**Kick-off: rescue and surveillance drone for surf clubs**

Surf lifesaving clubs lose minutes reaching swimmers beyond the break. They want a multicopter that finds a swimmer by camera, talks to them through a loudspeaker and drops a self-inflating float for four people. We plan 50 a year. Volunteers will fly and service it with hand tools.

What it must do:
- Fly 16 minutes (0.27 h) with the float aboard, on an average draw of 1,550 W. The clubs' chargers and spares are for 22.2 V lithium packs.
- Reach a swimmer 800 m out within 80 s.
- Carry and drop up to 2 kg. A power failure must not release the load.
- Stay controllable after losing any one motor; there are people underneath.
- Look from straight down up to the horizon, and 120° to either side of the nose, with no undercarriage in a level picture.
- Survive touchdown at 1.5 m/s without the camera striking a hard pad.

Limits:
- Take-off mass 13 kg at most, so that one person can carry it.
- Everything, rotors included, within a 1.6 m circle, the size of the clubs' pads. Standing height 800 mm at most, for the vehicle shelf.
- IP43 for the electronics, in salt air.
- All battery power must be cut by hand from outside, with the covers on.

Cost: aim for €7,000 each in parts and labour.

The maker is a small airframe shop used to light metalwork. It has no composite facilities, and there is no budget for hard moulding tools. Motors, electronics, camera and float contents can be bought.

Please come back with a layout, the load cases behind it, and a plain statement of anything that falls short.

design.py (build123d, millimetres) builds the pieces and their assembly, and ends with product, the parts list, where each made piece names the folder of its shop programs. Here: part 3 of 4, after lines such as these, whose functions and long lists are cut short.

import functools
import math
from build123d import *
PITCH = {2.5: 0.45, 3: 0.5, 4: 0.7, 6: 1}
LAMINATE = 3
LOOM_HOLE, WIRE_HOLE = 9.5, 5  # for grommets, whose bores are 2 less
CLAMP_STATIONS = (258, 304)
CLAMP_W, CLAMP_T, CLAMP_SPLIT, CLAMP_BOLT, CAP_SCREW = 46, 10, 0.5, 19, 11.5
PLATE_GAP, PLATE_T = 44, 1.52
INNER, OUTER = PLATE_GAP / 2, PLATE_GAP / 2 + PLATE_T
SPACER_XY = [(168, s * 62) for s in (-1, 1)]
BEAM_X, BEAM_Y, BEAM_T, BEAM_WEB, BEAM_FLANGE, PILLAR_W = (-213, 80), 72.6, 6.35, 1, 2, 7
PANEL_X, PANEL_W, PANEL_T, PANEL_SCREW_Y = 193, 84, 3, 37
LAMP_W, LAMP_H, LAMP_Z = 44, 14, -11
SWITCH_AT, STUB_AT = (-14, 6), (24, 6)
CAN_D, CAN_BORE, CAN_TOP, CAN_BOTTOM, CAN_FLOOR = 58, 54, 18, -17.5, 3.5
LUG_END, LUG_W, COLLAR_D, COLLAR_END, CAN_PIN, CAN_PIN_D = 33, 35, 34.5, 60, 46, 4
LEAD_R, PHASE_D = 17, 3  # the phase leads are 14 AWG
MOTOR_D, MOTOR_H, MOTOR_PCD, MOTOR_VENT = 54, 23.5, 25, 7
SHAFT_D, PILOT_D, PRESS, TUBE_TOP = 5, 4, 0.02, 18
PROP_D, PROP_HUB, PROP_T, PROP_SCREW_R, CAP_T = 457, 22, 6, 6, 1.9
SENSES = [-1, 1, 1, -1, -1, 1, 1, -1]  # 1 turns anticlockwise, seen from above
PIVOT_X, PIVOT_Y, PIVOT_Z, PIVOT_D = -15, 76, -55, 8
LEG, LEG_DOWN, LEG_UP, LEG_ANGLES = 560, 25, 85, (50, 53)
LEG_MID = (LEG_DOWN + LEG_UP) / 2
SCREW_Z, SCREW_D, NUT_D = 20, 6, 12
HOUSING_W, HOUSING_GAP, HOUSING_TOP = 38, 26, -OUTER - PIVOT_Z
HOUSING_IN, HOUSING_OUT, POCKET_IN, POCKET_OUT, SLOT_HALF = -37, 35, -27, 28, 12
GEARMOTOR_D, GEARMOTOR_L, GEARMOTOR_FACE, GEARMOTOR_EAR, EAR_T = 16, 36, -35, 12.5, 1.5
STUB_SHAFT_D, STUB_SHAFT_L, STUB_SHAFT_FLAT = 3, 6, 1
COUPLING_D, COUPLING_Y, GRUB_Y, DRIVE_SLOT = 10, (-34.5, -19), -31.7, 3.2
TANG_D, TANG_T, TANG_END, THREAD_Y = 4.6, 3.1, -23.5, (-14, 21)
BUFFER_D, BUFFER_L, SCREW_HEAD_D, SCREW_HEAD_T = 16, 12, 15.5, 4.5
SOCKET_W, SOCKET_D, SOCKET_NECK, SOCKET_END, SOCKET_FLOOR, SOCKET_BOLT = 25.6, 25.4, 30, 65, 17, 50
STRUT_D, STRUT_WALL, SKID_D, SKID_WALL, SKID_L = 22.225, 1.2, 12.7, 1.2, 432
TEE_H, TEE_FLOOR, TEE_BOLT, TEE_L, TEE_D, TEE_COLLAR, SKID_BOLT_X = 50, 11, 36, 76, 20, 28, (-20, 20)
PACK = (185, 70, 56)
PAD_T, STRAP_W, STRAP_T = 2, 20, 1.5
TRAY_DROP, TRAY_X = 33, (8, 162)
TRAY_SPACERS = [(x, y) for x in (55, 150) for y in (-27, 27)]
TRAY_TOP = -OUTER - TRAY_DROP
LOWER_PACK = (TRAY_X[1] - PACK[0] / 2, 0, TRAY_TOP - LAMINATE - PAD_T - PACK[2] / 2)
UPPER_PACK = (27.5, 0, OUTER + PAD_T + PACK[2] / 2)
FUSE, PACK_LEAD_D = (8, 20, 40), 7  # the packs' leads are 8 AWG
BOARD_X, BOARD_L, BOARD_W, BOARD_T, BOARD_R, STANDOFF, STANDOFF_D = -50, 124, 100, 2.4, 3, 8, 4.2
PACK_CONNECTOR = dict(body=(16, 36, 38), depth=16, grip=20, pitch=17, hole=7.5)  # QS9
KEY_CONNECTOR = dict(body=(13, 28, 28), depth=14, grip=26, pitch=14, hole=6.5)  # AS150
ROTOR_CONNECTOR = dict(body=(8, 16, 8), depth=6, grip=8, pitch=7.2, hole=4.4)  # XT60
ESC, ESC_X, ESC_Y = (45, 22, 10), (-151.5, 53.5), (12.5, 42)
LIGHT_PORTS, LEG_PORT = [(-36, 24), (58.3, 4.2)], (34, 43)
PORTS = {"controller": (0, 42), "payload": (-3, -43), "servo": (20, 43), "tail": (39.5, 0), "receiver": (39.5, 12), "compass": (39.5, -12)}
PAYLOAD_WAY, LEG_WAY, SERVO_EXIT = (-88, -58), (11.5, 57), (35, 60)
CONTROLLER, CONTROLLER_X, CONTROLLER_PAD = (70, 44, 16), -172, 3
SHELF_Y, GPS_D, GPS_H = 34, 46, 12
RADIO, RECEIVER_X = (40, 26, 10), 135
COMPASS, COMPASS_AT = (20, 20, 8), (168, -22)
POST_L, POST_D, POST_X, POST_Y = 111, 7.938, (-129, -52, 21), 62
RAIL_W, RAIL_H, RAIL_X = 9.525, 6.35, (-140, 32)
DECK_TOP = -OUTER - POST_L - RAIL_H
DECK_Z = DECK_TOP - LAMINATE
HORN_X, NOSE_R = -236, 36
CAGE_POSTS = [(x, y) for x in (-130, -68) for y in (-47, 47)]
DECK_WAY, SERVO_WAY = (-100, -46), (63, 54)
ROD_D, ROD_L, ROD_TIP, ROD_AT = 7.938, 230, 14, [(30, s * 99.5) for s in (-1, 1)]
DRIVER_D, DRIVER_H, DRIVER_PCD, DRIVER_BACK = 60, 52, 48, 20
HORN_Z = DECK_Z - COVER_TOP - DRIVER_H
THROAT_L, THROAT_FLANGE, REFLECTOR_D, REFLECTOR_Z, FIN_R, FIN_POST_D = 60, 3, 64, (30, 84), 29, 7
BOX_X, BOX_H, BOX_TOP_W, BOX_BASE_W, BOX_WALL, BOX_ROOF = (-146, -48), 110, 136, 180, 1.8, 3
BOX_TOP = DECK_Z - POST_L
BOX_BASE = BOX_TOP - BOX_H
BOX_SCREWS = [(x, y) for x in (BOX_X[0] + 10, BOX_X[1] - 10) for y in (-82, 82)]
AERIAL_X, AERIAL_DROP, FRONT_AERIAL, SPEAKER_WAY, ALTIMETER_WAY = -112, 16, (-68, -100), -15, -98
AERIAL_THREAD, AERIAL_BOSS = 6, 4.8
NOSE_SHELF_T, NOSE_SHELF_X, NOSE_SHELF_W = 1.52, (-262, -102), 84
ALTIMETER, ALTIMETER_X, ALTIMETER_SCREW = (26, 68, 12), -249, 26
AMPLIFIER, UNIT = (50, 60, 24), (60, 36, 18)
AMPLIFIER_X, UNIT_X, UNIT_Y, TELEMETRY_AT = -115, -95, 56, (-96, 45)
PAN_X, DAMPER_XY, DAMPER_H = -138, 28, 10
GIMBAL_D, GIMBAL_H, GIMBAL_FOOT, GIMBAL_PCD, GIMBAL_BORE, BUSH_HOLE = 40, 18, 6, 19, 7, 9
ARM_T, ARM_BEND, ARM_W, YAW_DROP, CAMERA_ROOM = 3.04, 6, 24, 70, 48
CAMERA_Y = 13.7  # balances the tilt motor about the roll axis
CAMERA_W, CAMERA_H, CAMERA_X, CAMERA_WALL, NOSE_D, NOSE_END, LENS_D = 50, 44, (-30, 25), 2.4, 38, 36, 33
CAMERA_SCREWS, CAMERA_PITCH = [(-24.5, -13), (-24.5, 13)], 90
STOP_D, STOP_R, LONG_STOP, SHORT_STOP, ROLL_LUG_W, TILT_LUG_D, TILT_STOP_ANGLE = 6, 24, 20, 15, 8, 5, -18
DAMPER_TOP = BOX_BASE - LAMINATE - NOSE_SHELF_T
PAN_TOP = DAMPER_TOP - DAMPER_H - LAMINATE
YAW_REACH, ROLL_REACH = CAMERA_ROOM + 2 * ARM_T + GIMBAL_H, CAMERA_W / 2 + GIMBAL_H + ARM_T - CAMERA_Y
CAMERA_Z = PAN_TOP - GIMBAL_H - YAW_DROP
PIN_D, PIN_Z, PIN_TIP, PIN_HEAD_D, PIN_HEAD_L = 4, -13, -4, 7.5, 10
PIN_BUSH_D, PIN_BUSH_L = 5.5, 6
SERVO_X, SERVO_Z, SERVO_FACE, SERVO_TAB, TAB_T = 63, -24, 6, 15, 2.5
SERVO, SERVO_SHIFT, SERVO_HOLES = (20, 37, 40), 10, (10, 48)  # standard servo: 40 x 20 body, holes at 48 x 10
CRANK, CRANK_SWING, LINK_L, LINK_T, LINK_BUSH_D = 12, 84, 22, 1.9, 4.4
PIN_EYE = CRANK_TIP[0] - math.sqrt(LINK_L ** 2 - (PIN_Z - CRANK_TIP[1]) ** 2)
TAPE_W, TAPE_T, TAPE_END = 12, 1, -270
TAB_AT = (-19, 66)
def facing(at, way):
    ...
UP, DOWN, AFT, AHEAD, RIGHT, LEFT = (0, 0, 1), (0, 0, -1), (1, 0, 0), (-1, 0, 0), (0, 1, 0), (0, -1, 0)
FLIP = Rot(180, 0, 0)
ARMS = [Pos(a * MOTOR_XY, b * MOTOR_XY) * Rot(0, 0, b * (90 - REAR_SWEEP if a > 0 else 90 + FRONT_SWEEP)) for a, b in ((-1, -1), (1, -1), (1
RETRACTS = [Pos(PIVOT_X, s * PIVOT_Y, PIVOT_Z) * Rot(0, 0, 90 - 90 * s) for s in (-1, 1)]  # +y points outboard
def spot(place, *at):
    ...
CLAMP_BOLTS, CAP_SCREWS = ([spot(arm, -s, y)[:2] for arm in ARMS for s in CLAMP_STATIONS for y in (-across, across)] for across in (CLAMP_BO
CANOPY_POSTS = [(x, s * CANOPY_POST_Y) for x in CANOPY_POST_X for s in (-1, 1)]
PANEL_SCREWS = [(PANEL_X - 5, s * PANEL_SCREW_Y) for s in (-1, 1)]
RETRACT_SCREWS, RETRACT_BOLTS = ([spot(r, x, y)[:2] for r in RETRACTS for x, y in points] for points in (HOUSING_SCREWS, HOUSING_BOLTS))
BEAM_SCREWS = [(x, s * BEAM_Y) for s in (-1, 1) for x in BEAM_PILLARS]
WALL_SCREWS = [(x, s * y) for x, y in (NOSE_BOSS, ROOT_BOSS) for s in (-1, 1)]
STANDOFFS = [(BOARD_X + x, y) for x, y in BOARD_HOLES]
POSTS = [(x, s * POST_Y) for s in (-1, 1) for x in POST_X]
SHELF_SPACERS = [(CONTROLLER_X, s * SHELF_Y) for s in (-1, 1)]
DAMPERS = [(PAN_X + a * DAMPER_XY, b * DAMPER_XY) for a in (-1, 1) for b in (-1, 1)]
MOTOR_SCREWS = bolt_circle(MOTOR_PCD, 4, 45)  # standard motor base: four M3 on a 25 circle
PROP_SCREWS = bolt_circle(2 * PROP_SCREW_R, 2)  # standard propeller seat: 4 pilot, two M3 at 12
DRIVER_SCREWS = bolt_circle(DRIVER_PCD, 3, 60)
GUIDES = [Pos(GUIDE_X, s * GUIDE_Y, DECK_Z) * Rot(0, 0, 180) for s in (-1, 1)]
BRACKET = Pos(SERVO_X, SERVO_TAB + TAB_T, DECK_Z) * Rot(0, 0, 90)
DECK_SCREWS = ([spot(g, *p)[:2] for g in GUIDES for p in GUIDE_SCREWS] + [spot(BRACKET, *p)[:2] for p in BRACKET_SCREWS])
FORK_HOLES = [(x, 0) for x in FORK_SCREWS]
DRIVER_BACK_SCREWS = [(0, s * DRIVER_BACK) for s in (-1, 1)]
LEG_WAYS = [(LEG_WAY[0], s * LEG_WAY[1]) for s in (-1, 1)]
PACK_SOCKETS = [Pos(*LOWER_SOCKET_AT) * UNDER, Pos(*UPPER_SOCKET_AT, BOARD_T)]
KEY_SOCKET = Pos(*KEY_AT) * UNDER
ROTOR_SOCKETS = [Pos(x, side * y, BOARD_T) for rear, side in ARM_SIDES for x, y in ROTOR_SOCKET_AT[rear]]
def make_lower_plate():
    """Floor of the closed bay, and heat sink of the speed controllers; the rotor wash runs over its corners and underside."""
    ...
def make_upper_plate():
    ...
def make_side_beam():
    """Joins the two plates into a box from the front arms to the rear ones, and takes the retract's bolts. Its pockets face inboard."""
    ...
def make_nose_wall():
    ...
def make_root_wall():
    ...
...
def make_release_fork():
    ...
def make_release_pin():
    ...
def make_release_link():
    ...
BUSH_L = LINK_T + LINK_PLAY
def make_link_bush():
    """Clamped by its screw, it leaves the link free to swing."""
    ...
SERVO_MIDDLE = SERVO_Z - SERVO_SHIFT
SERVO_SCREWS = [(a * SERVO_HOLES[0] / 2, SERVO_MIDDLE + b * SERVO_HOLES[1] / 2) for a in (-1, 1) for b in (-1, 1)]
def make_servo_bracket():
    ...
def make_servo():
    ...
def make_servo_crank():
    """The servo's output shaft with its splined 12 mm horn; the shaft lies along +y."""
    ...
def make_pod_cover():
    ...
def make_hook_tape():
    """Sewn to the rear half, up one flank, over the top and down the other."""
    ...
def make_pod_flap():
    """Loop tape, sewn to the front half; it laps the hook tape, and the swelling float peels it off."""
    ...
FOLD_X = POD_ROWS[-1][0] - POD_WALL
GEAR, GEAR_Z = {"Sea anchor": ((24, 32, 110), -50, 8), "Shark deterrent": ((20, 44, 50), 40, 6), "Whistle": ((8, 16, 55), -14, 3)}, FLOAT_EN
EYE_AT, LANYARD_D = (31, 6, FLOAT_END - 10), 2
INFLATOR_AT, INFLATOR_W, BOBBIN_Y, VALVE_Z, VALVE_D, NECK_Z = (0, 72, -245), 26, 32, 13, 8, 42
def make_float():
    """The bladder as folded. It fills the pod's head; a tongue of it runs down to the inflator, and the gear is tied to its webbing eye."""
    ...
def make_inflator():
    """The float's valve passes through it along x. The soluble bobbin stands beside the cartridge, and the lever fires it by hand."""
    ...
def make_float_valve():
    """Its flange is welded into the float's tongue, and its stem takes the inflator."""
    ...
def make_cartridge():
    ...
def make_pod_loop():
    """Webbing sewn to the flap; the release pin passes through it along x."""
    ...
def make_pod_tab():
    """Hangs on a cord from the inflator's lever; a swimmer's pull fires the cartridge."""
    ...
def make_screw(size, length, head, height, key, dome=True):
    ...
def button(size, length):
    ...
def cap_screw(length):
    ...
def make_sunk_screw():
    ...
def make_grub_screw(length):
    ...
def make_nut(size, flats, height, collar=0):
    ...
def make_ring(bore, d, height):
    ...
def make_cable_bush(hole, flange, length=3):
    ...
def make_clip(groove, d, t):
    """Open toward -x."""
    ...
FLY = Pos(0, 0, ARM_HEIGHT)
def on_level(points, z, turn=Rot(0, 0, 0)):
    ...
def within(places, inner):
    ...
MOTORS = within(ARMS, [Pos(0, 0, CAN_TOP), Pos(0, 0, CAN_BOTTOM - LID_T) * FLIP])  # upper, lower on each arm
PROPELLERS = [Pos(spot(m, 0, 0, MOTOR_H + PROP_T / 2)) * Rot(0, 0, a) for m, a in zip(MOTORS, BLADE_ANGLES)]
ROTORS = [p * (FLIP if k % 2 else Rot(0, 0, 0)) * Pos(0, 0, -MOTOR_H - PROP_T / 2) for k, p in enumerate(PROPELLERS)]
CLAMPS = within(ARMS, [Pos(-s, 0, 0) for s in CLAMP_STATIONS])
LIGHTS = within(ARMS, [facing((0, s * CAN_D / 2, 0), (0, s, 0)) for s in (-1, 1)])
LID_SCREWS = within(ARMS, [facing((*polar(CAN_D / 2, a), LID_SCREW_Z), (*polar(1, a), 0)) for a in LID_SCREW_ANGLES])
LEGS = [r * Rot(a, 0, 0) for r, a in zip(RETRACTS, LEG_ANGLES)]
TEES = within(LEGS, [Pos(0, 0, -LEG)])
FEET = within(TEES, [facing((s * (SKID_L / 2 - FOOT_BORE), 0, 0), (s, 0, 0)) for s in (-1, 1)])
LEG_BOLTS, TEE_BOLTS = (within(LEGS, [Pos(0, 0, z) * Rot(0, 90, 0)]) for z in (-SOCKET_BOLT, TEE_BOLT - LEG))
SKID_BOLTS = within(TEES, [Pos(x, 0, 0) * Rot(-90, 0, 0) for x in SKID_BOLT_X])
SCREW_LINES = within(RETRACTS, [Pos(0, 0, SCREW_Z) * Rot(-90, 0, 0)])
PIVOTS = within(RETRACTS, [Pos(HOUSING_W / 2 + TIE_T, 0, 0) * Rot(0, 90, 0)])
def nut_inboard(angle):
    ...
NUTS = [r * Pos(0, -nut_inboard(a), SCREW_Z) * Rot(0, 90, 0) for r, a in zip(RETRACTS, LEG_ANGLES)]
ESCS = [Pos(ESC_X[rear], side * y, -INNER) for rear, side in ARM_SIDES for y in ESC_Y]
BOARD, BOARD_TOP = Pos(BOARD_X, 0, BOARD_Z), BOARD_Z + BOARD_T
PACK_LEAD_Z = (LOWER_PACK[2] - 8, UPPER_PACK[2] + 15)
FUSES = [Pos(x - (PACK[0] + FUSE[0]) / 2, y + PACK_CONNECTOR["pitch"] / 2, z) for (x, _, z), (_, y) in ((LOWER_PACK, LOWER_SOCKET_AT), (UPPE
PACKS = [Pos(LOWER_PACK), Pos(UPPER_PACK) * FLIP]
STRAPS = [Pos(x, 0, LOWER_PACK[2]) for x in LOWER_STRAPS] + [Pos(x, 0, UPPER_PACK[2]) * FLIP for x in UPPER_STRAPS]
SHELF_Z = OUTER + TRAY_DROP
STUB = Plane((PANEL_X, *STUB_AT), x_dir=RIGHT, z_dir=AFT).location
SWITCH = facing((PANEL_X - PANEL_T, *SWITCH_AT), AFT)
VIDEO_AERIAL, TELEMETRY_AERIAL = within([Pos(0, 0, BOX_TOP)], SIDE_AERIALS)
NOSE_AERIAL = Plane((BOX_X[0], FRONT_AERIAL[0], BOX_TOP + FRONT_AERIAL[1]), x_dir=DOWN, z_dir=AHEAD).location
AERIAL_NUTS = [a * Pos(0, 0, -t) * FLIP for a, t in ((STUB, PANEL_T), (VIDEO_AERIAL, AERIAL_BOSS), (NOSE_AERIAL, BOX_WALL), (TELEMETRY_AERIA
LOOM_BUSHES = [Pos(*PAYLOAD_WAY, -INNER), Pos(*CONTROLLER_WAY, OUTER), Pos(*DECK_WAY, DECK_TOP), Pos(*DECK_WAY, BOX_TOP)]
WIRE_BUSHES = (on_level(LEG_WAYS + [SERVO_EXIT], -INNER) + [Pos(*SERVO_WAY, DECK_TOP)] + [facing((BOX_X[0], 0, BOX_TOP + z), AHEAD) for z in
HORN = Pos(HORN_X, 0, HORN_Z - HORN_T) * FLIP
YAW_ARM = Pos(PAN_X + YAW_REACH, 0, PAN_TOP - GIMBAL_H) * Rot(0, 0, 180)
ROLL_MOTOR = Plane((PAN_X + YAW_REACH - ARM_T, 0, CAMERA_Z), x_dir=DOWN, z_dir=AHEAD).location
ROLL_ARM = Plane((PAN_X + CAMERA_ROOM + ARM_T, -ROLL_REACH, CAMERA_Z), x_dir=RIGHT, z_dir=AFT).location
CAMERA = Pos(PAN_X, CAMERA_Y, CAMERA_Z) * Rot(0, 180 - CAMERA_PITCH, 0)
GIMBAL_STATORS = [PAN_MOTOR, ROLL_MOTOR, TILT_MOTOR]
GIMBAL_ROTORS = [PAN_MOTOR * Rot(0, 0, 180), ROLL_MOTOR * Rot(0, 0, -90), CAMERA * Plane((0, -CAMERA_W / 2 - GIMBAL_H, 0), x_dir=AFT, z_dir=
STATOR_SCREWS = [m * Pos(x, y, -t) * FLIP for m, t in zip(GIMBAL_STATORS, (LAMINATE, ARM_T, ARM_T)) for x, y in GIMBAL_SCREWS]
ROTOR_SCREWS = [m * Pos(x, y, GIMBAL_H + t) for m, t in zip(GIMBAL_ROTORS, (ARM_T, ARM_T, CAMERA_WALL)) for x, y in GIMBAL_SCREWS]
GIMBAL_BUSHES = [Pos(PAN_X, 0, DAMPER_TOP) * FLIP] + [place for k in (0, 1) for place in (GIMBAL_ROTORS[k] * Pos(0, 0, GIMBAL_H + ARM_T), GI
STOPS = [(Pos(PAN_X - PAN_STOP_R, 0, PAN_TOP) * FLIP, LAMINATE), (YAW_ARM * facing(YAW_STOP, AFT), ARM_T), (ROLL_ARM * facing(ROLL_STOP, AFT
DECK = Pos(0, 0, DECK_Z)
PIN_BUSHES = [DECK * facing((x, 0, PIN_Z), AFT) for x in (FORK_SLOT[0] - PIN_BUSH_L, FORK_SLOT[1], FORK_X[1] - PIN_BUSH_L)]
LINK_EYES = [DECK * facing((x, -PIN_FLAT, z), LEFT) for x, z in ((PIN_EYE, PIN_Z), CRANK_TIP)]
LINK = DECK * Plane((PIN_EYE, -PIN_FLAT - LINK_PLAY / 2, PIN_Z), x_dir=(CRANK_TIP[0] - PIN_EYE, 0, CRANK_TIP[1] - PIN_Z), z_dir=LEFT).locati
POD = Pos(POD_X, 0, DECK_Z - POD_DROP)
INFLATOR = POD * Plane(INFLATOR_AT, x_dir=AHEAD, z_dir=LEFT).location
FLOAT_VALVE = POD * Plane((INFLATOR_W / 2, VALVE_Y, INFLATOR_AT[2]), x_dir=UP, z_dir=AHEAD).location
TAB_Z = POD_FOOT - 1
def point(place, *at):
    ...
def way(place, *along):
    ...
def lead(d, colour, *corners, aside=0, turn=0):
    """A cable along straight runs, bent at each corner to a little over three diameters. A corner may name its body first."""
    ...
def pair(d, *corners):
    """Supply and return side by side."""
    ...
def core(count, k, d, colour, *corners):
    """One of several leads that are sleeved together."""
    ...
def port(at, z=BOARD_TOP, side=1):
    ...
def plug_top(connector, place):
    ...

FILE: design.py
def frame_leads():
    leads = []
    for socket, pack, z in zip(PACK_SOCKETS, (LOWER_PACK, UPPER_PACK), PACK_LEAD_Z):
        for colour, fuse, pin in zip(("red", "black"), (FUSE[0], 0), plug_top(PACK_CONNECTOR, socket)):
            leads.append(lead(PACK_LEAD_D, colour, pin, (*pin[:2], z), (pack[0] - PACK[0] / 2 - fuse, pin[1], z)))
    face, level = CONTROLLER_X + CONTROLLER[0] / 2, OUTER + CONTROLLER_PAD + CONTROLLER[2] / 2
    gps, high, servo = SHELF_Z + LAMINATE + 4, 17.5, DECK_Z + SERVO_MIDDLE - 8
    for side, way_down in zip((-1, 1), LEG_WAYS):
        end = (side * (PIVOT_Y + GEARMOTOR_FACE - GEARMOTOR_L + 5), PIVOT_Z + SCREW_Z)
        leads.append(lead(3, "black", port(LEG_PORT, side=side), port(LEG_PORT, -2, side), (*way_down, -2), (*way_down, end[1]), (way_down[0], *end), (PIVOT_X + GEARMOTOR_D / 2, *end)))
    switch, lamp = ((PORTS["tail"][0], y) for y in (-1.3, 1.3))
    return leads + [
        lead(7, "grey", port(PORTS["controller"]), port(PORTS["controller"], 47), (face - 13, 46, level), (face - 13, CONTROLLER[1] / 2, level)),
        *pair(1.5, (CONTROLLER_X + GPS_D / 2, 0, gps), (face + 8, 0, gps), (face + 8, -10, level), (face, -10, level)),
        *pair(1.3, port(PORTS["receiver"]), port(PORTS["receiver"], high), (RECEIVER_X, 9, high), (RECEIVER_X, 9, RADIO[2] - INNER)),
        *pair(1.3, port(PORTS["compass"]), port(PORTS["compass"], high), (*COMPASS_AT, high), (*COMPASS_AT, COMPASS[2] - INNER)),
        lead(1.8, "black", (RECEIVER_X + RADIO[0] / 2, 8, -16), (163, 8, -16), (173, *STUB_AT), spot(STUB, 0, 0, -8)),
        *pair(1.2, port(switch), port(switch, high), (145, switch[1], high), (160, *SWITCH_AT), spot(SWITCH, 0, 0, -12)),
        *pair(1.2, port(lamp), port(lamp, high), (150, lamp[1], high), (175, 0, LAMP_Z), (PANEL_X, 0, LAMP_Z)),
        *pair(1.4, port(PORTS["servo"]), port(PORTS["servo"], 5), (-10, SERVO_EXIT[1], 5), (*SERVO_EXIT, 5), (*SERVO_EXIT, -110), (*SERVO_WAY, -128), (*SERVO_WAY, servo),
              (SERVO_X, SERVO_FACE + SERVO[1], servo)),
    ]


def payload_leads():
    top, floor_top, unit_y, bore = BOX_BASE + UNIT[2] / 2, BOX_BASE + UNIT[2], UNIT_Y - UNIT[1] / 2, GIMBAL_BORE / 2 - 1.3
    under_yaw, behind, beside = PAN_TOP - GIMBAL_H - ARM_T - 7, PAN_X + YAW_REACH + 8, -ROLL_REACH - 8
    speaker, driver, roof, altimeter = BOX_TOP + SPEAKER_WAY, HORN_Z + 20, BOX_TOP - BOX_ROOF, BOX_TOP + ALTIMETER_WAY
    trunk = port(PORTS["payload"]), port(PORTS["payload"], 6), (*PAYLOAD_WAY, 6), (*PAYLOAD_WAY, -50), (*DECK_WAY, -115)
    branches = [[(*DECK_WAY, roof - 15), (DECK_WAY[0], -AMPLIFIER[1] / 2, roof - 15)],
                [(*DECK_WAY, roof - 42), (*TELEMETRY_AT, roof - 42), (*TELEMETRY_AT, roof - RADIO[2])],
                [(*DECK_WAY, roof - 58), (UNIT_X, UNIT_Y, roof - 58), (UNIT_X, UNIT_Y, floor_top)]]
    to_altimeter = core(4, 1, 3, "black", *trunk, (*DECK_WAY, roof - 70), (BOX_X[0] + 24, 0, altimeter))
    to_altimeter["through"][-1:] = lead(3, "black", (BOX_X[0] + 12, 0, altimeter), (ALTIMETER_X, 0, altimeter), (ALTIMETER_X, 0, DAMPER_TOP))["through"]
    return [
        *[core(4, k, 3, "black", *trunk, *branch) for k, branch in zip((2, 3, 0), branches)], to_altimeter,
        lead(3, "grey", (-76, -UNIT_Y, floor_top), (-76, -UNIT_Y, roof - 70), (-76, -15, roof - 12), (AMPLIFIER_X + AMPLIFIER[0] / 2, -15, roof - 12)),
        *pair(1.5, (AMPLIFIER_X - AMPLIFIER[0] / 2, 0, speaker), (-162, 0, speaker), (-162, 0, HORN_Z - 22), (HORN_X + 57, 0, HORN_Z - 6),
              (HORN_X + 44, 0, driver), (HORN_X + DRIVER_D / 2, 0, driver)),
        lead(3.5, "grey", (-85, unit_y, top), (-85, -unit_y, top)),
        lead(1.8, "black", (AERIAL_X, -50, floor_top), spot(VIDEO_AERIAL, 0, 0, -22), spot(VIDEO_AERIAL, 0, 0, -8)),
        lead(1.8, "black", (AERIAL_X, 40, roof - RADIO[2]), spot(TELEMETRY_AERIAL, 0, 0, -31), spot(TELEMETRY_AERIAL, 0, 0, -8)),
        lead(1.8, "black", (UNIT_X - UNIT[0] / 2, *spot(NOSE_AERIAL, 0, 0, 0)[1:]), spot(NOSE_AERIAL, 0, 0, -8)),
        *pair(1.1, (-120, unit_y, top - 3), (-120, bore, top - 3), (PAN_X, bore, top - 3), (PAN_X, bore, PAN_TOP - 3)),
        *pair(1.1, (PAN_X + bore, 0, PAN_TOP - 3), ("pan", PAN_X + bore, 0, under_yaw), ("pan", PAN_X + 30, 19, under_yaw), ("pan", behind, 19, under_yaw),
              ("pan", behind, 12, CAMERA_Z - 14), ("pan", behind, 0, CAMERA_Z - bore), ("pan", *spot(ROLL_MOTOR, bore, 0, 3))),
        *pair(1.1, ("pan", *spot(ROLL_MOTOR, 0, bore, 3)), ("roll", *spot(ROLL_MOTOR, 0, bore, GIMBAL_H + ARM_T + 5.5)), ("roll", PAN_X + CAMERA_ROOM - 5.5, CAMERA_Y - 30, CAMERA_Z - 24),
              ("roll", PAN_X + 20, beside, CAMERA_Z - 28), ("roll", PAN_X, beside, CAMERA_Z - 20), ("roll", PAN_X, beside, CAMERA_Z - bore), ("roll", PAN_X, ARM_T - ROLL_REACH + 3, CAMERA_Z - bore)),
        *pair(1.1, ("roll", PAN_X + bore, ARM_T - ROLL_REACH + 3, CAMERA_Z), ("tilt", PAN_X + bore - 1, CAMERA_Y - 19, CAMERA_Z)),
    ]


def pod_cords():
    """Lanyards from the gear to the float's eye, and the cord from the inflator's lever to the tab. Their knots and spare length are left out"""
    def cord(*corners):
        return lead(LANYARD_D, "orange", *[("pod", *spot(POD, *c)) for c in corners])

    x, eye, z = EYE_AT
    ties = [cord((x, y, GEAR_Z), (x, y, z + lift), (x, eye + math.copysign(1, y - eye), z + lift)) for (_, y, _), lift in zip(GEAR.values(), (-1.2, 0, 1.2))]
    return [*ties, cord((*TAB_AT, INFLATOR_AT[2] - BOBBIN_Y - 10), (*TAB_AT, TAB_Z))]


def copies(name, *numbers):
    return [f"{name}-{n}" for n in numbers or (1,)]


def batch(name, count, index=0):
    return copies(name, *range(index * count + 1, (index + 1) * count + 1))


def put(names, direction=None, travel=None, **more):
    return {"put": names, **({"from": list(direction), "travel": travel} if direction else {}), **more}


def group(name, steps, direction, travel, **more):
    return [{"group": name, "steps": steps}, put([f"@{name}"], direction, travel, **more)]


def one_by_one(name, places, travel, first=1):
    return [put(copies(name, first + k), way(p), travel) for k, p in enumerate(places)]


def motor(n):
    return [f"{name}-{n}" for name in ("Motor base", "Stator", "Motor bell")]


def arm_steps(a):
    n, arm = a + 1, ARMS[a]
    lid = [put(copies("Can lid", n)), put(copies("Lead bush", 2 * n), UP, 10), put(motor(2 * n), DOWN, 10), put(batch("Motor screw", 4, 2 * a + 1), UP, 18)]
    lights = [put(copies(name, i), way(LIGHTS[2 * a + k]), 12) for k, (name, i) in enumerate(LIGHT_NAMES[2 * a:2 * a + 2])]
    return [put(copies("Motor can", n)), put(copies("Lead bush", 2 * n - 1), DOWN, 36), put(motor(2 * n - 1), UP, 10), put(batch("Motor screw", 4, 2 * a), DOWN, 42),
            put(copies("Arm tube", n), way(arm, *AHEAD), 35), put(copies("Can pin", n), UP, 38), *lights, *group(f"lid {n}", lid, DOWN, 12),
            *one_by_one("Lid screw", LID_SCREWS[3 * a:3 * a + 3], 10, 3 * a + 1), put(copies("Can plug", n), way(arm, *AFT), 8),
            put(copies("Root sleeve", n), way(arm, *AHEAD), 95)]


LIGHT_NAMES = [("Red light", 1), ("Red light", 2), *[("White light", n) for n in (1, 2, 3, 4)], ("Green light", 1), ("Green light", 2)]


def retract_steps(k):
    n, side, outboard, inboard = k + 1, way(RETRACTS[k], *AFT), way(SCREW_LINES[k]), way(SCREW_LINES[k], *DOWN)
    drive = [put(copies("Retract gearmotor", n) + copies("Gearmotor shaft", n)), put(copies("Drive coupling", n), outboard, 8), put(copies("Grub screw", n), side, 6)]
    return [put(copies("Retract housing", n)), put(copies("Thrust bush", n), inboard, 10), put(copies("Leg buffer", n), outboard, 6), put(copies("Barrel nut", n), side, 40),
            put(copies("Lead screw", n), outboard, 74), put(copies("Screw clip", n), UP, 18), *group(f"drive {n}", drive, inboard, 22), put(batch("Gearmotor screw", 2, k), inboard, 8)]


def leg_steps(k):
    """The finished leg is pushed onto the barrel nut along its fork; it comes off again once its pivot pin is drawn."""
    n, side, down = k + 1, way(RETRACTS[k], *AFT), way(LEGS[k], *DOWN)
    foot = [put(copies("Skid tee", n)), put(copies("Skid", n), side, SKID_L / 2 + TEE_L), put(batch("Skid bolt", 2, k), way(SKID_BOLTS[2 * k]), 27),
            put(batch("Skid nut", 2, k), way(SKID_BOLTS[2 * k], *DOWN), 9), *one_by_one("Skid cap", FEET[2 * k:2 * k + 2], 25, 2 * k + 1)]
    leg = [put(copies("Leg socket", n)), put(copies("Leg strut", n), down, 50), *group(f"foot {n}", foot, down, 40),
           put(copies("Leg bolt", n) + copies("Tee bolt", n), side, 37), put(batch("Leg nut", 2, k), way(RETRACTS[k], *AHEAD), 10)]
    return group(f"leg {n}", leg, way(LEGS[k] * Rot(-LEG_MID, 0, 0), *DOWN), 45)


def gimbal_steps():
    right_half = way(CAMERA, *RIGHT)
    drive = lambda n: copies("Gimbal stator", n) + copies("Gimbal rotor", n)
    camera = [put(drive(3)), put(copies("Camera motor half"), right_half, 6), put(batch("Gimbal rotor screw", 3, 2), right_half, 30),
              put(copies("Camera module"), right_half, 22), put(copies("Camera cover half"), right_half, 22), put(batch("Camera screw", 2), right_half, 34),
              put(copies("Lens ring"), way(CAMERA, *AFT), 11)]
    return [put(drive(1)), put(copies("Damper plate"), UP, 6), put(batch("Gimbal stator screw", 3, 0), UP, 8), put(copies("Yaw arm"), DOWN, 6),
            put(batch("Gimbal rotor screw", 3, 0), DOWN, 8), put(drive(2), AHEAD, 6), put(batch("Gimbal stator screw", 3, 1), AFT, 8),
            put(copies("Long stop", 1), DOWN, 6), put(copies("Stop screw", 1), UP, 10), put(copies("Long stop", 2), AHEAD, 6), put(copies("Stop screw", 2), AFT, 10), put(copies("Roll arm"), AHEAD, 6),
            put(batch("Gimbal rotor screw", 3, 1), AHEAD, 8), *one_by_one("Gimbal bush", GIMBAL_BUSHES[1:], 6, 2), put(batch("Damper", 4), UP, 6), put(batch("Damper screw", 4), DOWN, 8),
            put(copies("Short stop"), RIGHT, 6), put(copies("Stop screw", 3), LEFT, 10), *group("camera", camera, AHEAD, 70), put(batch("Gimbal stator screw", 3, 2), LEFT, 8)]


def deck_steps():
    horn = [put(copies("Horn driver")), put(copies("Horn bell"), DOWN, 6), put(copies("Horn throat"), DOWN, 110), put(batch("Horn screw", 3), DOWN, 110),
            put(copies("Horn reflector"), DOWN, 80), put(batch("Reflector screw", 3), DOWN, 55), put(copies("Driver cover"), UP, 60)]
    fork = [put(copies("Release fork")), put(copies("Pin bush", 1), AHEAD, 14), put(copies("Pin bush", 2), AFT, 17), put(copies("Pin bush", 3), AFT, 8)]
    return [put(copies("Payload deck")), *group("fork", fork, DOWN, 6), put(batch("Fork screw", 2), UP, 10), put(batch("Pod guide", 2), DOWN, 6),
            put(batch("Deck screw", 4), UP, 8), put(batch("Pod rod", 2), DOWN, 6), put(batch("Rod screw", 2), UP, 12), put(copies("Loom grommet", 3) + copies("Wire grommet", 4), UP, 6),
            put(copies("Payload post", 7, 8, 9, 10), DOWN, 6), put(batch("Cage screw", 4), UP, 12), *group("horn", horn, DOWN, 6), put(batch("Driver screw", 2), UP, 14)]


def pod_steps():
    inflator = [put(copies("Inflator")), put(copies("Gas cartridge"), LEFT, 12)]
    return [put(copies("Float") + copies("Float valve")), *group("inflator", inflator, AHEAD, 35), put(copies("Valve nut"), AHEAD, 10), put([f"{name}-1" for name in GEAR], AFT, 35),
            put(copies("Pod cover", 1), AFT, 40), put(copies("Pod cover", 2), AHEAD, 40), put(copies("Hook tape"), UP, 275), put(copies("Pod flap"), UP, 275),
            put(copies("Pod loop"), UP, 6), put(copies("Pod tab"), DOWN, 6)]


def assembly_order():
    panel = [put(copies("Tail panel")), put(copies("Status lamp"), AFT, 6), put(copies("Arming switch"), AHEAD, 20), put(copies("Switch nut"), AFT, 10),
             put(copies("Receiver aerial"), AFT, 10), put(copies("Aerial nut", 1), AHEAD, 12)]
    board = [put(copies("Power board")), put(copies("Battery socket", 2) + batch("Rotor socket", 8), UP, 5), put(copies("Battery socket", 1) + copies("Key socket"), DOWN, 5)]
    upper = [put(copies("Upper plate")), put(copies("Loom grommet", 2), UP, 6), put(copies("Short spacer", 5, 6), UP, 6), put(copies("Shelf screw", 1, 2), DOWN, 10),
             put(copies("Controller pad"), UP, 40), put(copies("Flight controller"), UP, 40), put(copies("Receiver shelf"), UP, 6), put(copies("Shelf screw", 3, 4), UP, 10),
             put(copies("Satellite receiver"), UP, 6)]
    box = [put(copies("Equipment box")), put(copies("Loom grommet", 4), UP, 6), put(copies("Wire grommet", 5, 6), AHEAD, 6), put(copies("Video aerial"), way(VIDEO_AERIAL), 10),
           put(copies("Aerial nut", 2), way(AERIAL_NUTS[1]), 8), put(copies("Nose aerial"), AHEAD, 10), put(copies("Aerial nut", 3), AFT, 8),
           put(copies("Telemetry aerial"), way(TELEMETRY_AERIAL), 10), put(copies("Aerial nut", 4), way(AERIAL_NUTS[3]), 8), put(copies("Amplifier") + copies("Telemetry radio"), DOWN, 115)]
    floor = [put(copies("Nose shelf")), put(copies("Altimeter"), DOWN, 6), put(batch("Altimeter screw", 2), UP, 8), put(copies("Box floor"), UP, 6), put(copies("Gimbal bush"), DOWN, 6),
             *group("gimbal", gimbal_steps(), DOWN, 6), put(batch("Gimbal bolt", 4), UP, 10), put(copies("Gimbal controller") + copies("Video transmitter"), UP, 6)]
    servo = [put(copies("Servo bracket")), put(copies("Release servo") + copies("Servo crank"), LEFT, 30), put(batch("Servo screw", 4), LEFT, 8)]
    propellers = [[f"{'Anticlockwise' if s > 0 else 'Clockwise'} propeller-{SENSES[:k + 1].count(s)}"] for k, s in enumerate(SENSES)]
    return [
        put(copies("Lower plate")), put(batch("Board standoff", len(STANDOFFS)), DOWN, 10), put(copies("Loom grommet", 1) + batch("Wire grommet", 3), UP, 6),
        put(batch("Side beam", 2), UP, 6), put(batch("Beam screw", len(BEAM_SCREWS)), DOWN, 8),
        *[s for k in (0, 1) for s in group(f"retract {k + 1}", retract_steps(k), DOWN, 10)], put(batch("Retract screw", 4), UP, 10), put(batch("Retract bolt", 4), UP, 52),
        *leg_steps(0), *leg_steps(1), put(copies("Leg tie", 1), AHEAD, 6), put(copies("Leg tie", 2), AFT, 6), *one_by_one("Pivot pin", PIVOTS, 48),
        *[put(copies("Pivot clip", k + 1), way(pivot, *AFT), 12) for k, pivot in enumerate(PIVOTS)],
        put(batch("Payload post", 6), DOWN, 6), put(batch("Post screw", 6), UP, 12), put(batch("Short spacer", 4), DOWN, 6), put(batch("Spacer screw", 4), UP, 10),
        *group("board", board, UP, 45), put(batch("Board screw", len(STANDOFFS)), UP, 8), put(batch("Speed controller", 8), UP, 12), put(batch("Rotor plug", 8), UP, 10),
        put(copies("Control receiver") + copies("Compass"), UP, 6), put(batch("Frame spacer", 2) + batch("Canopy post", 4), UP, 6), put(batch("Frame screw", 6), DOWN, 10),
        *group("panel", panel, UP, 6), put(copies("Nose wall") + batch("Root wall", 2), UP, 6), put(batch("Panel screw", 6), DOWN, 12),
        put(batch("Clamp saddle", 8), UP, 6), put(batch("Saddle screw", 16), DOWN, 10), put(batch("Root pin", 4), UP, 24), *[s for a in range(4) for s in group(f"arm {a + 1}", arm_steps(a), UP, 25)],
        put(batch("Clamp cap", 8), UP, 20), put(batch("Clamp bolt", 16), UP, 33), *group("upper deck", upper, UP, 15), put(batch("Cap screw", 16), UP, 10),
        put(batch("Frame screw", 6, 1) + batch("Beam screw", len(BEAM_SCREWS), 1), UP, 10), put(batch("Panel screw", 6, 1), UP, 12),
        put(copies("Battery tray"), DOWN, 6), put(batch("Tray screw", 4), DOWN, 10), put(copies("Battery pad", 1), DOWN, 6), put(copies("Battery pad", 2), UP, 6),
        put(batch("Payload rail", 2), DOWN, 6), *group("deck", deck_steps(), DOWN, 10), put(batch("Rail screw", 6), DOWN, 18),
        *group("box", box, DOWN, 10), put(batch("Cage screw", 4, 1), DOWN, 115), *group("floor", floor, DOWN, 25), put(batch("Floor screw", 4), DOWN, 12),
        *group("pod", pod_steps(), DOWN, 30), put(copies("Release pin"), AFT, 33), *group("servo", servo, DOWN, 70), put(copies("Deck screw", 5, 6), UP, 8),
        put(copies("Release link"), LEFT, 6), put(batch("Link bush", 2), LEFT, 6), put(batch("Link screw", 2), LEFT, 10),
        *[s for n, entry in ((1, (AFT, 215)), (2, (UP, 10))) for s in group(f"pack {n}", [put(copies("Battery", n)), put(copies("Battery fuse", n), AHEAD, 6)], *entry)],
        put(batch("Battery strap", 2) + batch("Upper strap", 2), in_place="wound"),
        put(copies("Battery plug", 2), UP, 18), put(copies("Canopy"), UP, 130),
        *one_by_one("Thumb screw", [facing(*seat) for seat in THUMB_SEATS], 10),
        *[put([name for k in range(level, 8, 2) for name in part(k)], way(MOTORS[level]), 14) for level in (0, 1)
          for part in (propellers.__getitem__, lambda k: copies("Propeller cap", k + 1), lambda k: batch("Propeller screw", 2, k))],
        put(copies("Battery plug", 1), DOWN, 18), put(copies("Power key"), DOWN, 16),  # live only once the propellers are on
    ]


def threads(holes):
    return [{"male": False, "d": h["tap"], "pitch": PITCH[h["tap"]], "from": h["at"], "to": list(Vector(h["at"]) + Vector(h["along"]) * h["tap_depth"])} for h in holes if "tap" in h]


def male(d, pitch, z0, z1):
    return [{"male": True, "d": d, "pitch": pitch, "from": [0, 0, z0], "to": [0, 0, z1]}]


def made(name, material, finish, **more):
    return {name: {"folder": name.lower().replace(" ", "_"), "material": material, "finish": finish, **more}}


def bought(name, what, finish=None, grams=None, **more):
    return {name: {"bought": what, **({"finish": finish} if finish else {}), **({"grams": grams} if grams else {}), **more}}


if __name__ == "__main__":
    m3x6, m3x8, m4x10, tapping = button(3, 6), button(3, 8), button(4, 10), make_screw(2.9, 9.5, 5.5, 2.4, 0)
    nyloc, light, post, pad = make_nut(3, 5.5, 2.4, 1.6), make_light(), make_payload_post(), make_battery_pad()
    radio, unit = cased_unit(RADIO), cased_unit(UNIT, 3)

    def placed(piece, places):
        return [FLY * place * piece for place in places]

    def packed(name):
        size, y, corner = GEAR[name]
        return FLY * POD * Pos(FOLD_X - size[0] / 2, y, GEAR_Z) * cased_unit(size, corner)

    def both_faces(points, low, high):
        return on_level(points, low, FLIP) + on_level(points, high)

    assembly = Compound(children=[
        FLY * Pos(0, 0, -OUTER) * make_lower_plate(),  # Lower plate-1
        FLY * Pos(0, 0, INNER) * make_upper_plate(),  # Upper plate-1
        *placed(make_frame_spacer(), on_level(SPACER_XY, -INNER)),  # Frame spacer
        *placed(make_canopy_post(), [Pos(x, y) * Rot(0, 0, 180 * (y < 0)) for x, y in CANOPY_POSTS]),  # Canopy post
        *placed(m3x6, both_faces(SPACER_XY + CANOPY_POSTS, -OUTER, OUTER)),  # Frame screw
        *placed(make_side_beam(), [Pos(0, -BEAM_Y) * FLIP, Pos(0, BEAM_Y)]),  # Side beam
        *placed(m3x6, both_faces(BEAM_SCREWS, -OUTER, OUTER)),  # Beam screw
        FLY * make_nose_wall(),  # Nose wall-1
        *placed(make_root_wall(), [FLIP, Pos()]),  # Root wall
        *placed(make_cable_bush(LOOM_HOLE, 12), LOOM_BUSHES),  # Loom grommet
        *placed(make_cable_bush(WIRE_HOLE, 7), WIRE_BUSHES),  # Wire grommet
        *placed(make_clamp_saddle(), within(CLAMPS, [FLIP])),  # Clamp saddle
        *placed(make_clamp_cap(), CLAMPS),  # Clamp cap
        *placed(cap_screw(30), on_level(CLAMP_BOLTS, INNER)),  # Clamp bolt
        *placed(m3x6, on_level(CAP_SCREWS, OUTER)),  # Cap screw
        *placed(m3x8, on_level(CLAMP_BOLTS, -OUTER, FLIP)),  # Saddle screw
        *placed(make_ring(0, 3, 8), within(CLAMPS[1::2], [Pos(0, 0, -INNER)])),  # Root pin
        FLY * Pos(PANEL_X, 0, 0) * make_tail_panel(),  # Tail panel-1
        *placed(tapping, both_faces(PANEL_SCREWS + WALL_SCREWS, -OUTER, OUTER)),  # Panel screw
        FLY * Plane((PANEL_X, 0, LAMP_Z), x_dir=RIGHT, z_dir=AFT).location * cased_unit((LAMP_W, LAMP_H, 4), 5),  # Status lamp-1
        FLY * SWITCH * make_push_switch(),  # Arming switch-1

        FLY * SWITCH * Pos(0, 0, PANEL_T) * make_nut(AERIAL_THREAD, 10, 3),  # Switch nut-1
        FLY * STUB * make_aerial((8, 22), (5, 28), 50),  # Receiver aerial-1
        FLY * make_canopy(),  # Canopy-1
        *placed(make_screw(3, 8, 10, 4, 0, False), [facing(*seat) for seat in THUMB_SEATS]),  # Thumb screw
        *placed(make_arm_tube(), ARMS),  # Arm tube
        *placed(make_root_sleeve(), within(ARMS, [facing((CLAMP_T / 2 + 0.2 - CLAMP_STATIONS[0], 0, 0), AFT)])),  # Root sleeve
        *placed(make_motor_can(), ARMS),  # Motor can
        *placed(make_ring(2.4, CAN_PIN_D + 0.04, 35), within(ARMS, [Pos(-CAN_PIN, 0, -17.5)])),  # Can pin
        *placed(make_can_lid(), within(ARMS, [Pos(0, 0, CAN_BOTTOM)])),  # Can lid
        *placed(m3x6, LID_SCREWS),  # Lid screw
        *placed(make_can_plug(), within(ARMS, [facing((CAN_D / 2, 0, 0), AFT)])),  # Can plug
        *placed(light, LIGHTS[:2]),  # Red light
        *placed(light, LIGHTS[2:6]),  # White light
        *placed(light, LIGHTS[6:]),  # Green light
        *placed(make_motor_base(), MOTORS),  # Motor base
        *placed(m3x8, within(MOTORS, on_level(MOTOR_SCREWS, -CAN_FLOOR, FLIP))),  # Motor screw
        *placed(make_cable_bush(LOOM_HOLE, 11, CAN_FLOOR), within(MOTORS, [Pos(LEAD_R, 0, -CAN_FLOOR) * FLIP])),  # Lead bush
        *placed(make_stator(), MOTORS),  # Stator
        *placed(make_motor_bell(), ROTORS),  # Motor bell
        *placed(make_propeller(1), [p for p, s in zip(PROPELLERS, SENSES) if s > 0]),  # Anticlockwise propeller
        *placed(make_propeller(-1), [p for p, s in zip(PROPELLERS, SENSES) if s < 0]),  # Clockwise propeller
        *placed(make_propeller_cap(), within(ROTORS, [Pos(0, 0, MOTOR_H + PROP_T)])),  # Propeller cap
        *placed(button(3, 12), within(ROTORS, on_level(PROP_SCREWS, MOTOR_H + PROP_T + CAP_T))),  # Propeller screw
        *placed(make_retract_housing(), RETRACTS),  # Retract housing
        *placed(m3x6, on_level(RETRACT_SCREWS, -INNER)),  # Retract screw
        *placed(cap_screw(50), on_level(RETRACT_BOLTS, INNER)),  # Retract bolt
        *placed(make_gearmotor(), SCREW_LINES),  # Retract gearmotor
        *placed(make_gearmotor_shaft(), SCREW_LINES),  # Gearmotor shaft
        *placed(m3x6, within(SCREW_LINES, on_level(EAR_SCREWS, HOUSING_IN - EAR_T, FLIP))),  # Gearmotor screw
        *placed(make_drive_coupling(), SCREW_LINES),  # Drive coupling
        *placed(make_grub_screw(3), within(SCREW_LINES, [facing((STUB_SHAFT_FLAT + 3, 0, GRUB_Y), AFT)])),  # Grub screw
        *placed(make_lead_screw(), SCREW_LINES),  # Lead screw
        *placed(make_clip(5, 11, 0.7), within(SCREW_LINES, [Pos(0, 0, SCREW_GROOVE[2] - 0.7) * Rot(0, 0, -90)])),  # Screw clip
        *placed(make_thrust_bush(), within(SCREW_LINES, [Pos(0, 0, POCKET_OUT) * FLIP])),  # Thrust bush
        *placed(make_ring(SCREW_D + 0.5, BUFFER_D, BUFFER_L), within(SCREW_LINES, [Pos(0, 0, HOUSING_OUT)])),  # Leg buffer
        *placed(make_leg_tie(), [Pos(PIVOT_X + s * HOUSING_W / 2, 0, PIVOT_Z) * Rot(0, 90 * s, 0) for s in (-1, 1)]),  # Leg tie
        *placed(make_barrel_nut(), NUTS),  # Barrel nut
        *placed(make_pivot_pin(), PIVOTS),  # Pivot pin
        *placed(make_clip(6, 12, 0.7), within(PIVOTS, [Pos(0, 0, PIVOT_GROOVE[1])])),  # Pivot clip
        *placed(make_leg_socket(), LEGS),  # Leg socket
        *placed(make_leg_strut(), within(LEGS, [Rot(0, 90, 0)])),  # Leg strut
        *placed(cap_screw(30), within(LEG_BOLTS, [Pos(0, 0, SOCKET_D / 2)])),  # Leg bolt
        *placed(cap_screw(35), within(TEE_BOLTS, [Pos(0, 0, TEE_COLLAR / 2)])),  # Tee bolt
        *placed(nyloc, [bolt * FLIP * Pos(0, 0, d / 2) for k in (0, 1) for bolt, d in ((LEG_BOLTS[k], SOCKET_D), (TEE_BOLTS[k], TEE_COLLAR))]),  # Leg nut
        *placed(make_skid_tee(), TEES),  # Skid tee
        *placed(make_skid(), TEES),  # Skid
        *placed(cap_screw(25), within(SKID_BOLTS, [Pos(0, 0, TEE_D / 2)])),  # Skid bolt
        *placed(nyloc, within(SKID_BOLTS, [FLIP * Pos(0, 0, TEE_D / 2)])),  # Skid nut
        *placed(make_skid_cap(), FEET),  # Skid cap
        *placed(make_short_spacer(), on_level(TRAY_SPACERS, TRAY_TOP) + on_level(SHELF_SPACERS, OUTER)),  # Short spacer
        FLY * Pos(0, 0, TRAY_TOP - LAMINATE) * make_battery_tray(),  # Battery tray-1
        *placed(m3x8, on_level(TRAY_SPACERS, -INNER)),  # Spacer screw
        *placed(make_sunk_screw(), on_level(TRAY_SPACERS, TRAY_TOP - LAMINATE + 0.04, FLIP)),  # Tray screw
        *placed(pad, [Pos(sum(TRAY_X) / 2, 0, TRAY_TOP - LAMINATE - PAD_T), Pos(UPPER_PACK[0], 0, OUTER)]),  # Battery pad
        *placed(make_battery(), PACKS),  # Battery
        *placed(Box(*FUSE), FUSES),  # Battery fuse
        *placed(make_battery_strap(LAMINATE), STRAPS[:2]),  # Battery strap
        *placed(make_battery_strap(PLATE_T), STRAPS[2:]),  # Upper strap
        *placed(make_ring(3, STANDOFF_D, STANDOFF), on_level(STANDOFFS, -OUTER)),  # Board standoff
        *placed(m3x6, on_level(STANDOFFS, BOARD_TOP)),  # Board screw
        FLY * BOARD * make_power_board(),  # Power board-1
        *placed(make_socket(**PACK_CONNECTOR), within([BOARD], PACK_SOCKETS)),  # Battery socket
        *placed(make_plug(**PACK_CONNECTOR), within([BOARD], PACK_SOCKETS)),  # Battery plug
        FLY * BOARD * KEY_SOCKET * make_socket(**KEY_CONNECTOR),  # Key socket-1
        FLY * BOARD * KEY_SOCKET * make_plug(**KEY_CONNECTOR),  # Power key-1
        *placed(make_socket(**ROTOR_CONNECTOR), within([BOARD], ROTOR_SOCKETS)),  # Rotor socket
        *placed(make_plug(**ROTOR_CONNECTOR), within([BOARD], ROTOR_SOCKETS)),  # Rotor plug
        *placed(cased_unit(ESC, 3), ESCS),  # Speed controller
        FLY * Pos(RECEIVER_X, 0, -INNER) * radio,  # Control receiver-1
        FLY * Pos(*COMPASS_AT, -INNER) * cased_unit(COMPASS),  # Compass-1
        FLY * Pos(CONTROLLER_X, 0, OUTER) * make_controller_pad(),  # Controller pad-1
        FLY * Pos(CONTROLLER_X, 0, OUTER + CONTROLLER_PAD) * cased_unit(CONTROLLER, 5),  # Flight controller-1
        FLY * Pos(CONTROLLER_X, 0, SHELF_Z) * make_receiver_shelf(),  # Receiver shelf-1
        *placed(m3x8, both_faces(SHELF_SPACERS, INNER, SHELF_Z + LAMINATE)),  # Shelf screw
        FLY * Pos(CONTROLLER_X, 0, SHELF_Z + LAMINATE) * make_gps(),  # Satellite receiver-1
        *placed(post, on_level(POSTS, -OUTER - POST_L) + on_level(CAGE_POSTS, BOX_TOP)),  # Payload post
        *placed(m4x10, on_level(POSTS, -INNER)),  # Post screw
        *placed(make_payload_rail(), [Pos(0, s * POST_Y, DECK_TOP + RAIL_H / 2) for s in (-1, 1)]),  # Payload rail
        FLY * DECK * make_payload_deck(),  # Payload deck-1
        *placed(button(4, 16), on_level(POSTS, DECK_Z, FLIP)),  # Rail screw
        *placed(m4x10, on_level(CAGE_POSTS, DECK_TOP) + on_level(CAGE_POSTS, BOX_TOP - BOX_ROOF, FLIP)),  # Cage screw
        *placed(make_pod_guide(), GUIDES),  # Pod guide
        *placed(m3x6, on_level(DECK_SCREWS, DECK_TOP)),  # Deck screw
        *placed(make_pod_rod(), on_level(ROD_AT, DECK_Z)),  # Pod rod
        *placed(m4x10, on_level(ROD_AT, DECK_TOP)),  # Rod screw
        FLY * Pos(HORN_X, 0, DECK_Z) * make_driver_cover(),  # Driver cover-1
        FLY * Pos(HORN_X, 0, HORN_Z) * make_horn_driver(),  # Horn driver-1
        *placed(button(4, 12), on_level([(HORN_X + x, y) for x, y in DRIVER_BACK_SCREWS], DECK_TOP)),  # Driver screw
        FLY * HORN * make_horn_bell(),  # Horn bell-1
        FLY * HORN * make_horn_throat(),  # Horn throat-1
        *placed(m4x10, within([HORN], on_level(DRIVER_SCREWS, THROAT_FLANGE))),  # Horn screw
        FLY * HORN * make_horn_reflector(),  # Horn reflector-1
        *placed(tapping, within([HORN], on_level(FIN_POSTS, THROAT_L + 3))),  # Reflector screw
        FLY * Pos(0, 0, BOX_TOP) * make_equipment_box(),  # Equipment box-1
        FLY * Pos(AMPLIFIER_X, 0, BOX_TOP - BOX_ROOF - AMPLIFIER[2]) * cased_unit(AMPLIFIER, 3),  # Amplifier-1
        FLY * VIDEO_AERIAL * make_aerial((20, 52), (13, 122)),  # Video aerial-1
        FLY * Pos(*TELEMETRY_AT, BOX_TOP - BOX_ROOF - RADIO[2]) * radio,  # Telemetry radio-1
        FLY * TELEMETRY_AERIAL * make_aerial((10, 20), (8, 90)),  # Telemetry aerial-1
        FLY * NOSE_AERIAL * make_aerial((9, 12), (5, 96), 18),  # Nose aerial-1
        *placed(make_nut(AERIAL_THREAD, 10, 3), AERIAL_NUTS),  # Aerial nut
        FLY * Pos(0, 0, BOX_BASE - LAMINATE) * make_box_floor(),  # Box floor-1
        *placed(tapping, on_level(BOX_SCREWS, BOX_BASE - LAMINATE, FLIP)),  # Floor screw
        FLY * Pos(UNIT_X, UNIT_Y, BOX_BASE) * unit,  # Gimbal controller-1
        FLY * Pos(UNIT_X, -UNIT_Y, BOX_BASE) * unit,  # Video transmitter-1
        FLY * Pos(0, 0, DAMPER_TOP) * make_nose_shelf(),  # Nose shelf-1
        FLY * Pos(ALTIMETER_X, 0, DAMPER_TOP) * make_altimeter(),  # Altimeter-1
        *placed(m3x6, on_level(ALTIMETER_SCREWS, DAMPER_TOP + NOSE_SHELF_T)),  # Altimeter screw
        *placed(make_damper(), on_level(DAMPERS, DAMPER_TOP - DAMPER_H)),  # Damper
        *placed(m3x8, on_level(DAMPERS, BOX_BASE)),  # Gimbal bolt
        FLY * Pos(PAN_X, 0, PAN_TOP) * make_damper_plate(),  # Damper plate-1
        *placed(m3x6, on_level(DAMPERS, PAN_TOP, FLIP)),  # Damper screw
        *placed(make_gimbal_stator(), GIMBAL_STATORS),  # Gimbal stator
        *placed(make_gimbal_rotor(), GIMBAL_ROTORS),  # Gimbal rotor
        *placed(button(2.5, 6), STATOR_SCREWS),  # Gimbal stator screw
        *placed(button(2.5, 6), ROTOR_SCREWS),  # Gimbal rotor screw
        FLY * YAW_ARM * make_yaw_arm(),  # Yaw arm-1
        FLY * ROLL_ARM * make_roll_arm(),  # Roll arm-1
        *placed(make_cable_bush(BUSH_HOLE, 12), GIMBAL_BUSHES),  # Gimbal bush
        *placed(make_stop_post(LONG_STOP), [seat for seat, _ in STOPS[:2]]),  # Long stop
        FLY * STOPS[2][0] * make_stop_post(SHORT_STOP),  # Short stop-1
        *placed(m3x8, [seat * Pos(0, 0, -t) * FLIP for seat, t in STOPS]),  # Stop screw
        FLY * CAMERA * make_camera_motor_half(),  # Camera motor half-1
        FLY * CAMERA * make_camera_cover_half(),  # Camera cover half-1
        FLY * CAMERA * make_camera_module(),  # Camera module-1
        *placed(tapping, [CAMERA * facing((x, 3, z), RIGHT) for x, z in CAMERA_SCREWS]),  # Camera screw
        FLY * CAMERA * facing((NOSE_END, 0, 0), AFT) * make_lens_ring(),  # Lens ring-1
        FLY * DECK * make_release_fork(),  # Release fork-1
        *placed(m3x8, on_level(FORK_HOLES, DECK_TOP)),  # Fork screw
        *placed(make_ring(PIN_D, PIN_BUSH_D + 2 * PRESS, PIN_BUSH_L), PIN_BUSHES),  # Pin bush
        FLY * DECK * Pos(PIN_EYE, 0, PIN_Z) * Rot(0, 90, 0) * make_release_pin(),  # Release pin-1
        FLY * LINK * make_release_link(),  # Release link-1
        *placed(make_link_bush(), LINK_EYES),  # Link bush
        *placed(m3x6, within(LINK_EYES, [Pos(0, 0, BUSH_L)])),  # Link screw
        FLY * BRACKET * make_servo_bracket(),  # Servo bracket-1
        FLY * DECK * Pos(SERVO_X, 0, 0) * make_servo(),  # Release servo-1
        FLY * DECK * Pos(SERVO_X, 0, SERVO_Z) * Rot(0, -CRANK_SWING / 2, 0) * make_servo_crank(),  # Servo crank-1
        *placed(m3x6, [DECK * facing((SERVO_X + x, SERVO_TAB, z), LEFT) for x, z in SERVO_SCREWS]),  # Servo screw
        *placed(make_pod_cover(), [POD, POD * Rot(0, 0, 180)]),  # Pod cover
        FLY * POD * make_hook_tape(),  # Hook tape-1
        FLY * POD * make_pod_flap(),  # Pod flap-1
        FLY * POD * make_float(),  # Float-1
        FLY * FLOAT_VALVE * make_float_valve(),  # Float valve-1
        FLY * FLOAT_VALVE * Pos(0, 0, INFLATOR_W) * make_nut(VALVE_D, 13, 5),  # Valve nut-1
        FLY * INFLATOR * make_inflator(),  # Inflator-1
        FLY * INFLATOR * Pos(0, 0, NECK_Z) * make_cartridge(),  # Gas cartridge-1
        packed("Sea anchor"),  # Sea anchor-1
        packed("Shark deterrent"),  # Shark deterrent-1
        packed("Whistle"),  # Whistle-1
        FLY * POD * Pos(0, 0, 2 * TAPE_T) * make_pod_loop(),  # Pod loop-1
        FLY * POD * Pos(*TAB_AT, TAB_Z) * make_pod_tab(),  # Pod tab-1
    ])

    ALLOY, LAMINATED, SHEET_ALLOY, STAINLESS = "aluminium 6061-T6", "phenolic laminate", "aluminium 5052-H32", "stainless steel 316"
    BLACK, RED, SILVER, CARBON = "#1c1c1e anodised aluminium", "#a3121e anodised aluminium", "aluminium", "#1b1b1d plastic"
    ARM_NAMES = ("front left", "rear left", "rear right", "front right")
    ROTOR_NAMES, SIDES = [f"{arm} {level} rotor" for arm in ARM_NAMES for level in ("upper", "lower")], ("left", "right")
    AERIAL = male(AERIAL_THREAD, 0.75, 0, -8)
    RETRACT_DRIVE = "sealed 16 mm DC gear motor 12 V 5 W 140 rpm with Hall encoder, mounting ears and 3 mm D shaft"
    ROTOR_MOTOR = "brushless outrunner motor 5008, 380 rpm/V, 22.2 V 36 A, balanced, with coated windings, stainless bearings and 14 AWG leads"
    FLOAT = "folded rescue float for four people, polyurethane-coated nylon, with webbing eye and welded-in valve"
    GIMBAL_MOTOR, RELEASE_SERVO = "sealed brushless gimbal motor 3506, 12 V, hollow shaft, with magnetic encoder and driver", "sealed metal-geared servo 6 V 1 N m with 12 mm horn"
    SCREWS = {"ISO7380 M3x8": ("Saddle screw", "Motor screw", "Spacer screw", "Shelf screw", "Gimbal bolt", "Fork screw", "Stop screw"),
              "ISO7380 M3x6": ("Frame screw", "Beam screw", "Cap screw", "Lid screw", "Retract screw", "Gearmotor screw", "Deck screw", "Altimeter screw", "Damper screw",
                               "Board screw", "Servo screw", "Link screw"),
              "ISO7380 M3x12": ("Propeller screw",), "ISO7380 M4x10": ("Post screw", "Cage screw", "Horn screw", "Rod screw"), "ISO7380 M4x12": ("Driver screw",),
              "ISO7380 M4x16": ("Rail screw",), "ISO7380 M2.5x6": ("Gimbal stator screw", "Gimbal rotor screw"), "ISO4762 M3x25": ("Skid bolt",),
              "ISO4762 M3x30": ("Clamp bolt", "Leg bolt"), "ISO4762 M3x35": ("Tee bolt",), "ISO4762 M3x50": ("Retract bolt",), "ISO10642 M3x8": ("Tray screw",),
              "ISO10511 M3": ("Leg nut", "Skid nut"), "TAPPING 2.9x9.5": ("Panel screw", "Floor screw", "Camera screw", "Reflector screw"),
              "ISO4035 M6x0.75": ("Aerial nut", "Switch nut"), "ISO4026 M3x3": ("Grub screw",), "ISO2338 3x8": ("Root pin",), "DIN6799 5": ("Screw clip",),
              "DIN6799 6": ("Pivot clip",), "STANDOFF M3x8": ("Board standoff",)}

    def rotor_copies(k):
        propeller = f"{'Anticlockwise' if SENSES[k] > 0 else 'Clockwise'} propeller-{SENSES[:k + 1].count(SENSES[k])}"
        return [f"Motor bell-{k + 1}", f"Propeller cap-{k + 1}", propeller, *batch("Propeller screw", 2, k)]

    def hinge(name, on, place, axis, span=None, moves=None, kind="hinge", **more):
        return {"name": name, "type": kind, "on": on, "moves": moves or name, "at": point(place, 0, 0, 0), "axis": list(axis), **({"range": list(span)} if span else {}), **more}

    def spin(turns):
        return {name: 360 * turns for name in ROTOR_NAMES}

    def screw_turn(start, end):
        return int((nut_inboard(end) - nut_inboard(start)) * 360 / PITCH[SCREW_D])

    def legs(angle):
        return {f"{side} screw": screw_turn(a, angle) for side, a in zip(SIDES, LEG_ANGLES)}

    product = {
        "name": "Mini Ripper LifeSaver rescue multicopter",
        "yearly": 50,
        "balances": True,
        "pieces": {
            **{k: v for name in ("Battery tray", "Receiver shelf", "Payload deck", "Box floor", "Damper plate") for k, v in made(name, LAMINATED, CARBON).items()},
            **{k: v for name in ("Lower plate", "Upper plate", "Side beam", "Arm tube", "Frame spacer", "Short spacer", "Canopy post", "Clamp saddle", "Clamp cap", "Root sleeve",
                                 "Motor can", "Can lid", "Release fork", "Lens ring", "Leg strut", "Skid") for k, v in made(name, ALLOY, BLACK).items()},
            **{k: v for name in ("Tail panel", "Nose wall", "Root wall", "Skid tee", "Driver cover", "Camera motor half", "Camera cover half")
               for k, v in made(name, "ASA", "#222224 plastic").items()},
            **{k: v for name in ("Canopy", "Equipment box", "Horn throat", "Horn reflector") for k, v in made(name, "ASA", "white plastic").items()},
            **{k: v for name in ("Pivot pin", "Release pin", "Drive coupling") for k, v in made(name, STAINLESS, "stainless steel").items()},
            **made("Retract housing", ALLOY, RED), **made("Leg socket", ALLOY, RED),
            **made("Lead screw", STAINLESS, "stainless steel", threads=male(SCREW_D, PITCH[SCREW_D], *THREAD_Y)),
            **made("Pod rod", ALLOY, SILVER), **made("Payload post", ALLOY, SILVER), **made("Payload rail", ALLOY, SILVER),
            **made("Pod guide", SHEET_ALLOY, "#aeb1b5 ptfe"), **made("Servo bracket", SHEET_ALLOY, SILVER), **made("Nose shelf", SHEET_ALLOY, SILVER),
            **made("Leg tie", SHEET_ALLOY, BLACK), **made("Propeller cap", SHEET_ALLOY, BLACK), **made("Yaw arm", SHEET_ALLOY, BLACK), **made("Roll arm", SHEET_ALLOY, BLACK),
            **made("Release link", "stainless steel 304", "stainless steel"), **made("Barrel nut", "phosphor bronze", "bronze", threads=threads(NUT_HOLES)),
            **made("Link bush", "phosphor bronze", "bronze"), **made("Horn bell", "aluminium 1050-H14", "white paint"),
            **made("Battery pad", "foam", "black foam"), **made("Controller pad", "foam", "black foam"),
            **made("Pod cover", "fabric", "#dfe016 fabric"), **made("Power board", "FR4", "black plastic"),
            **{name: {"bought": standard, "finish": "stainless steel"} for standard, names in SCREWS.items() for name in names},
            **bought("Thumb screw", "knurled thumb screw M3x8", BLACK, 1.5, threads=male(3, 0.5, 0, -8)),
            **bought("Motor base", ROTOR_MOTOR, SILVER, 27, threads=threads(BASE_HOLES)), **bought("Stator", ROTOR_MOTOR, "copper", 66),
            **bought("Motor bell", ROTOR_MOTOR, BLACK, 52, threads=threads(BELL_HOLES)),
            **bought("Anticlockwise propeller", "carbon propeller 18 x 6.1 CCW", "#2a2a2c plastic", 32),
            **bought("Clockwise propeller", "carbon propeller 18 x 6.1 CW", "#2a2a2c plastic", 32),
            **{k: v for c in ("Red", "White", "Green") for k, v in bought(f"{c} light", f"sealed {c.lower()} LED panel lamp 8 mm, 12 V 0.3 W", f"{c.lower()} plastic", 1.5).items()},
            **bought("Status lamp", "sealed LED status lamp module 5 V 0.5 W", "light grey plastic", 5),
            **bought("Arming switch", "sealed momentary push switch 30 V 0.1 A, M6 bush", "red plastic", 4, threads=male(AERIAL_THREAD, 0.75, 0, 7)),
            **bought("Retract gearmotor", RETRACT_DRIVE, "steel", 31), **bought("Gearmotor shaft", RETRACT_DRIVE, "stainless steel", 0.6),
            **{k: v for name, d in (("Lead bush", LOOM_HOLE), ("Loom grommet", LOOM_HOLE), ("Wire grommet", WIRE_HOLE), ("Gimbal bush", BUSH_HOLE))
               for k, v in bought(name, f"push-in rubber grommet for a hole of {d} mm", "black rubber", 0.2, material="rubber EPDM").items()},
            **bought("Thrust bush", "flanged polymer plain bush 6 x 8 x 8, flange 12 x 1, for a hole of 8 H7", "dark grey plastic", 0.4),
            **bought("Pin bush", "polymer plain bush 4 x 5.5 x 6, for a hole of 5.5 H7", "dark grey plastic", 0.1),
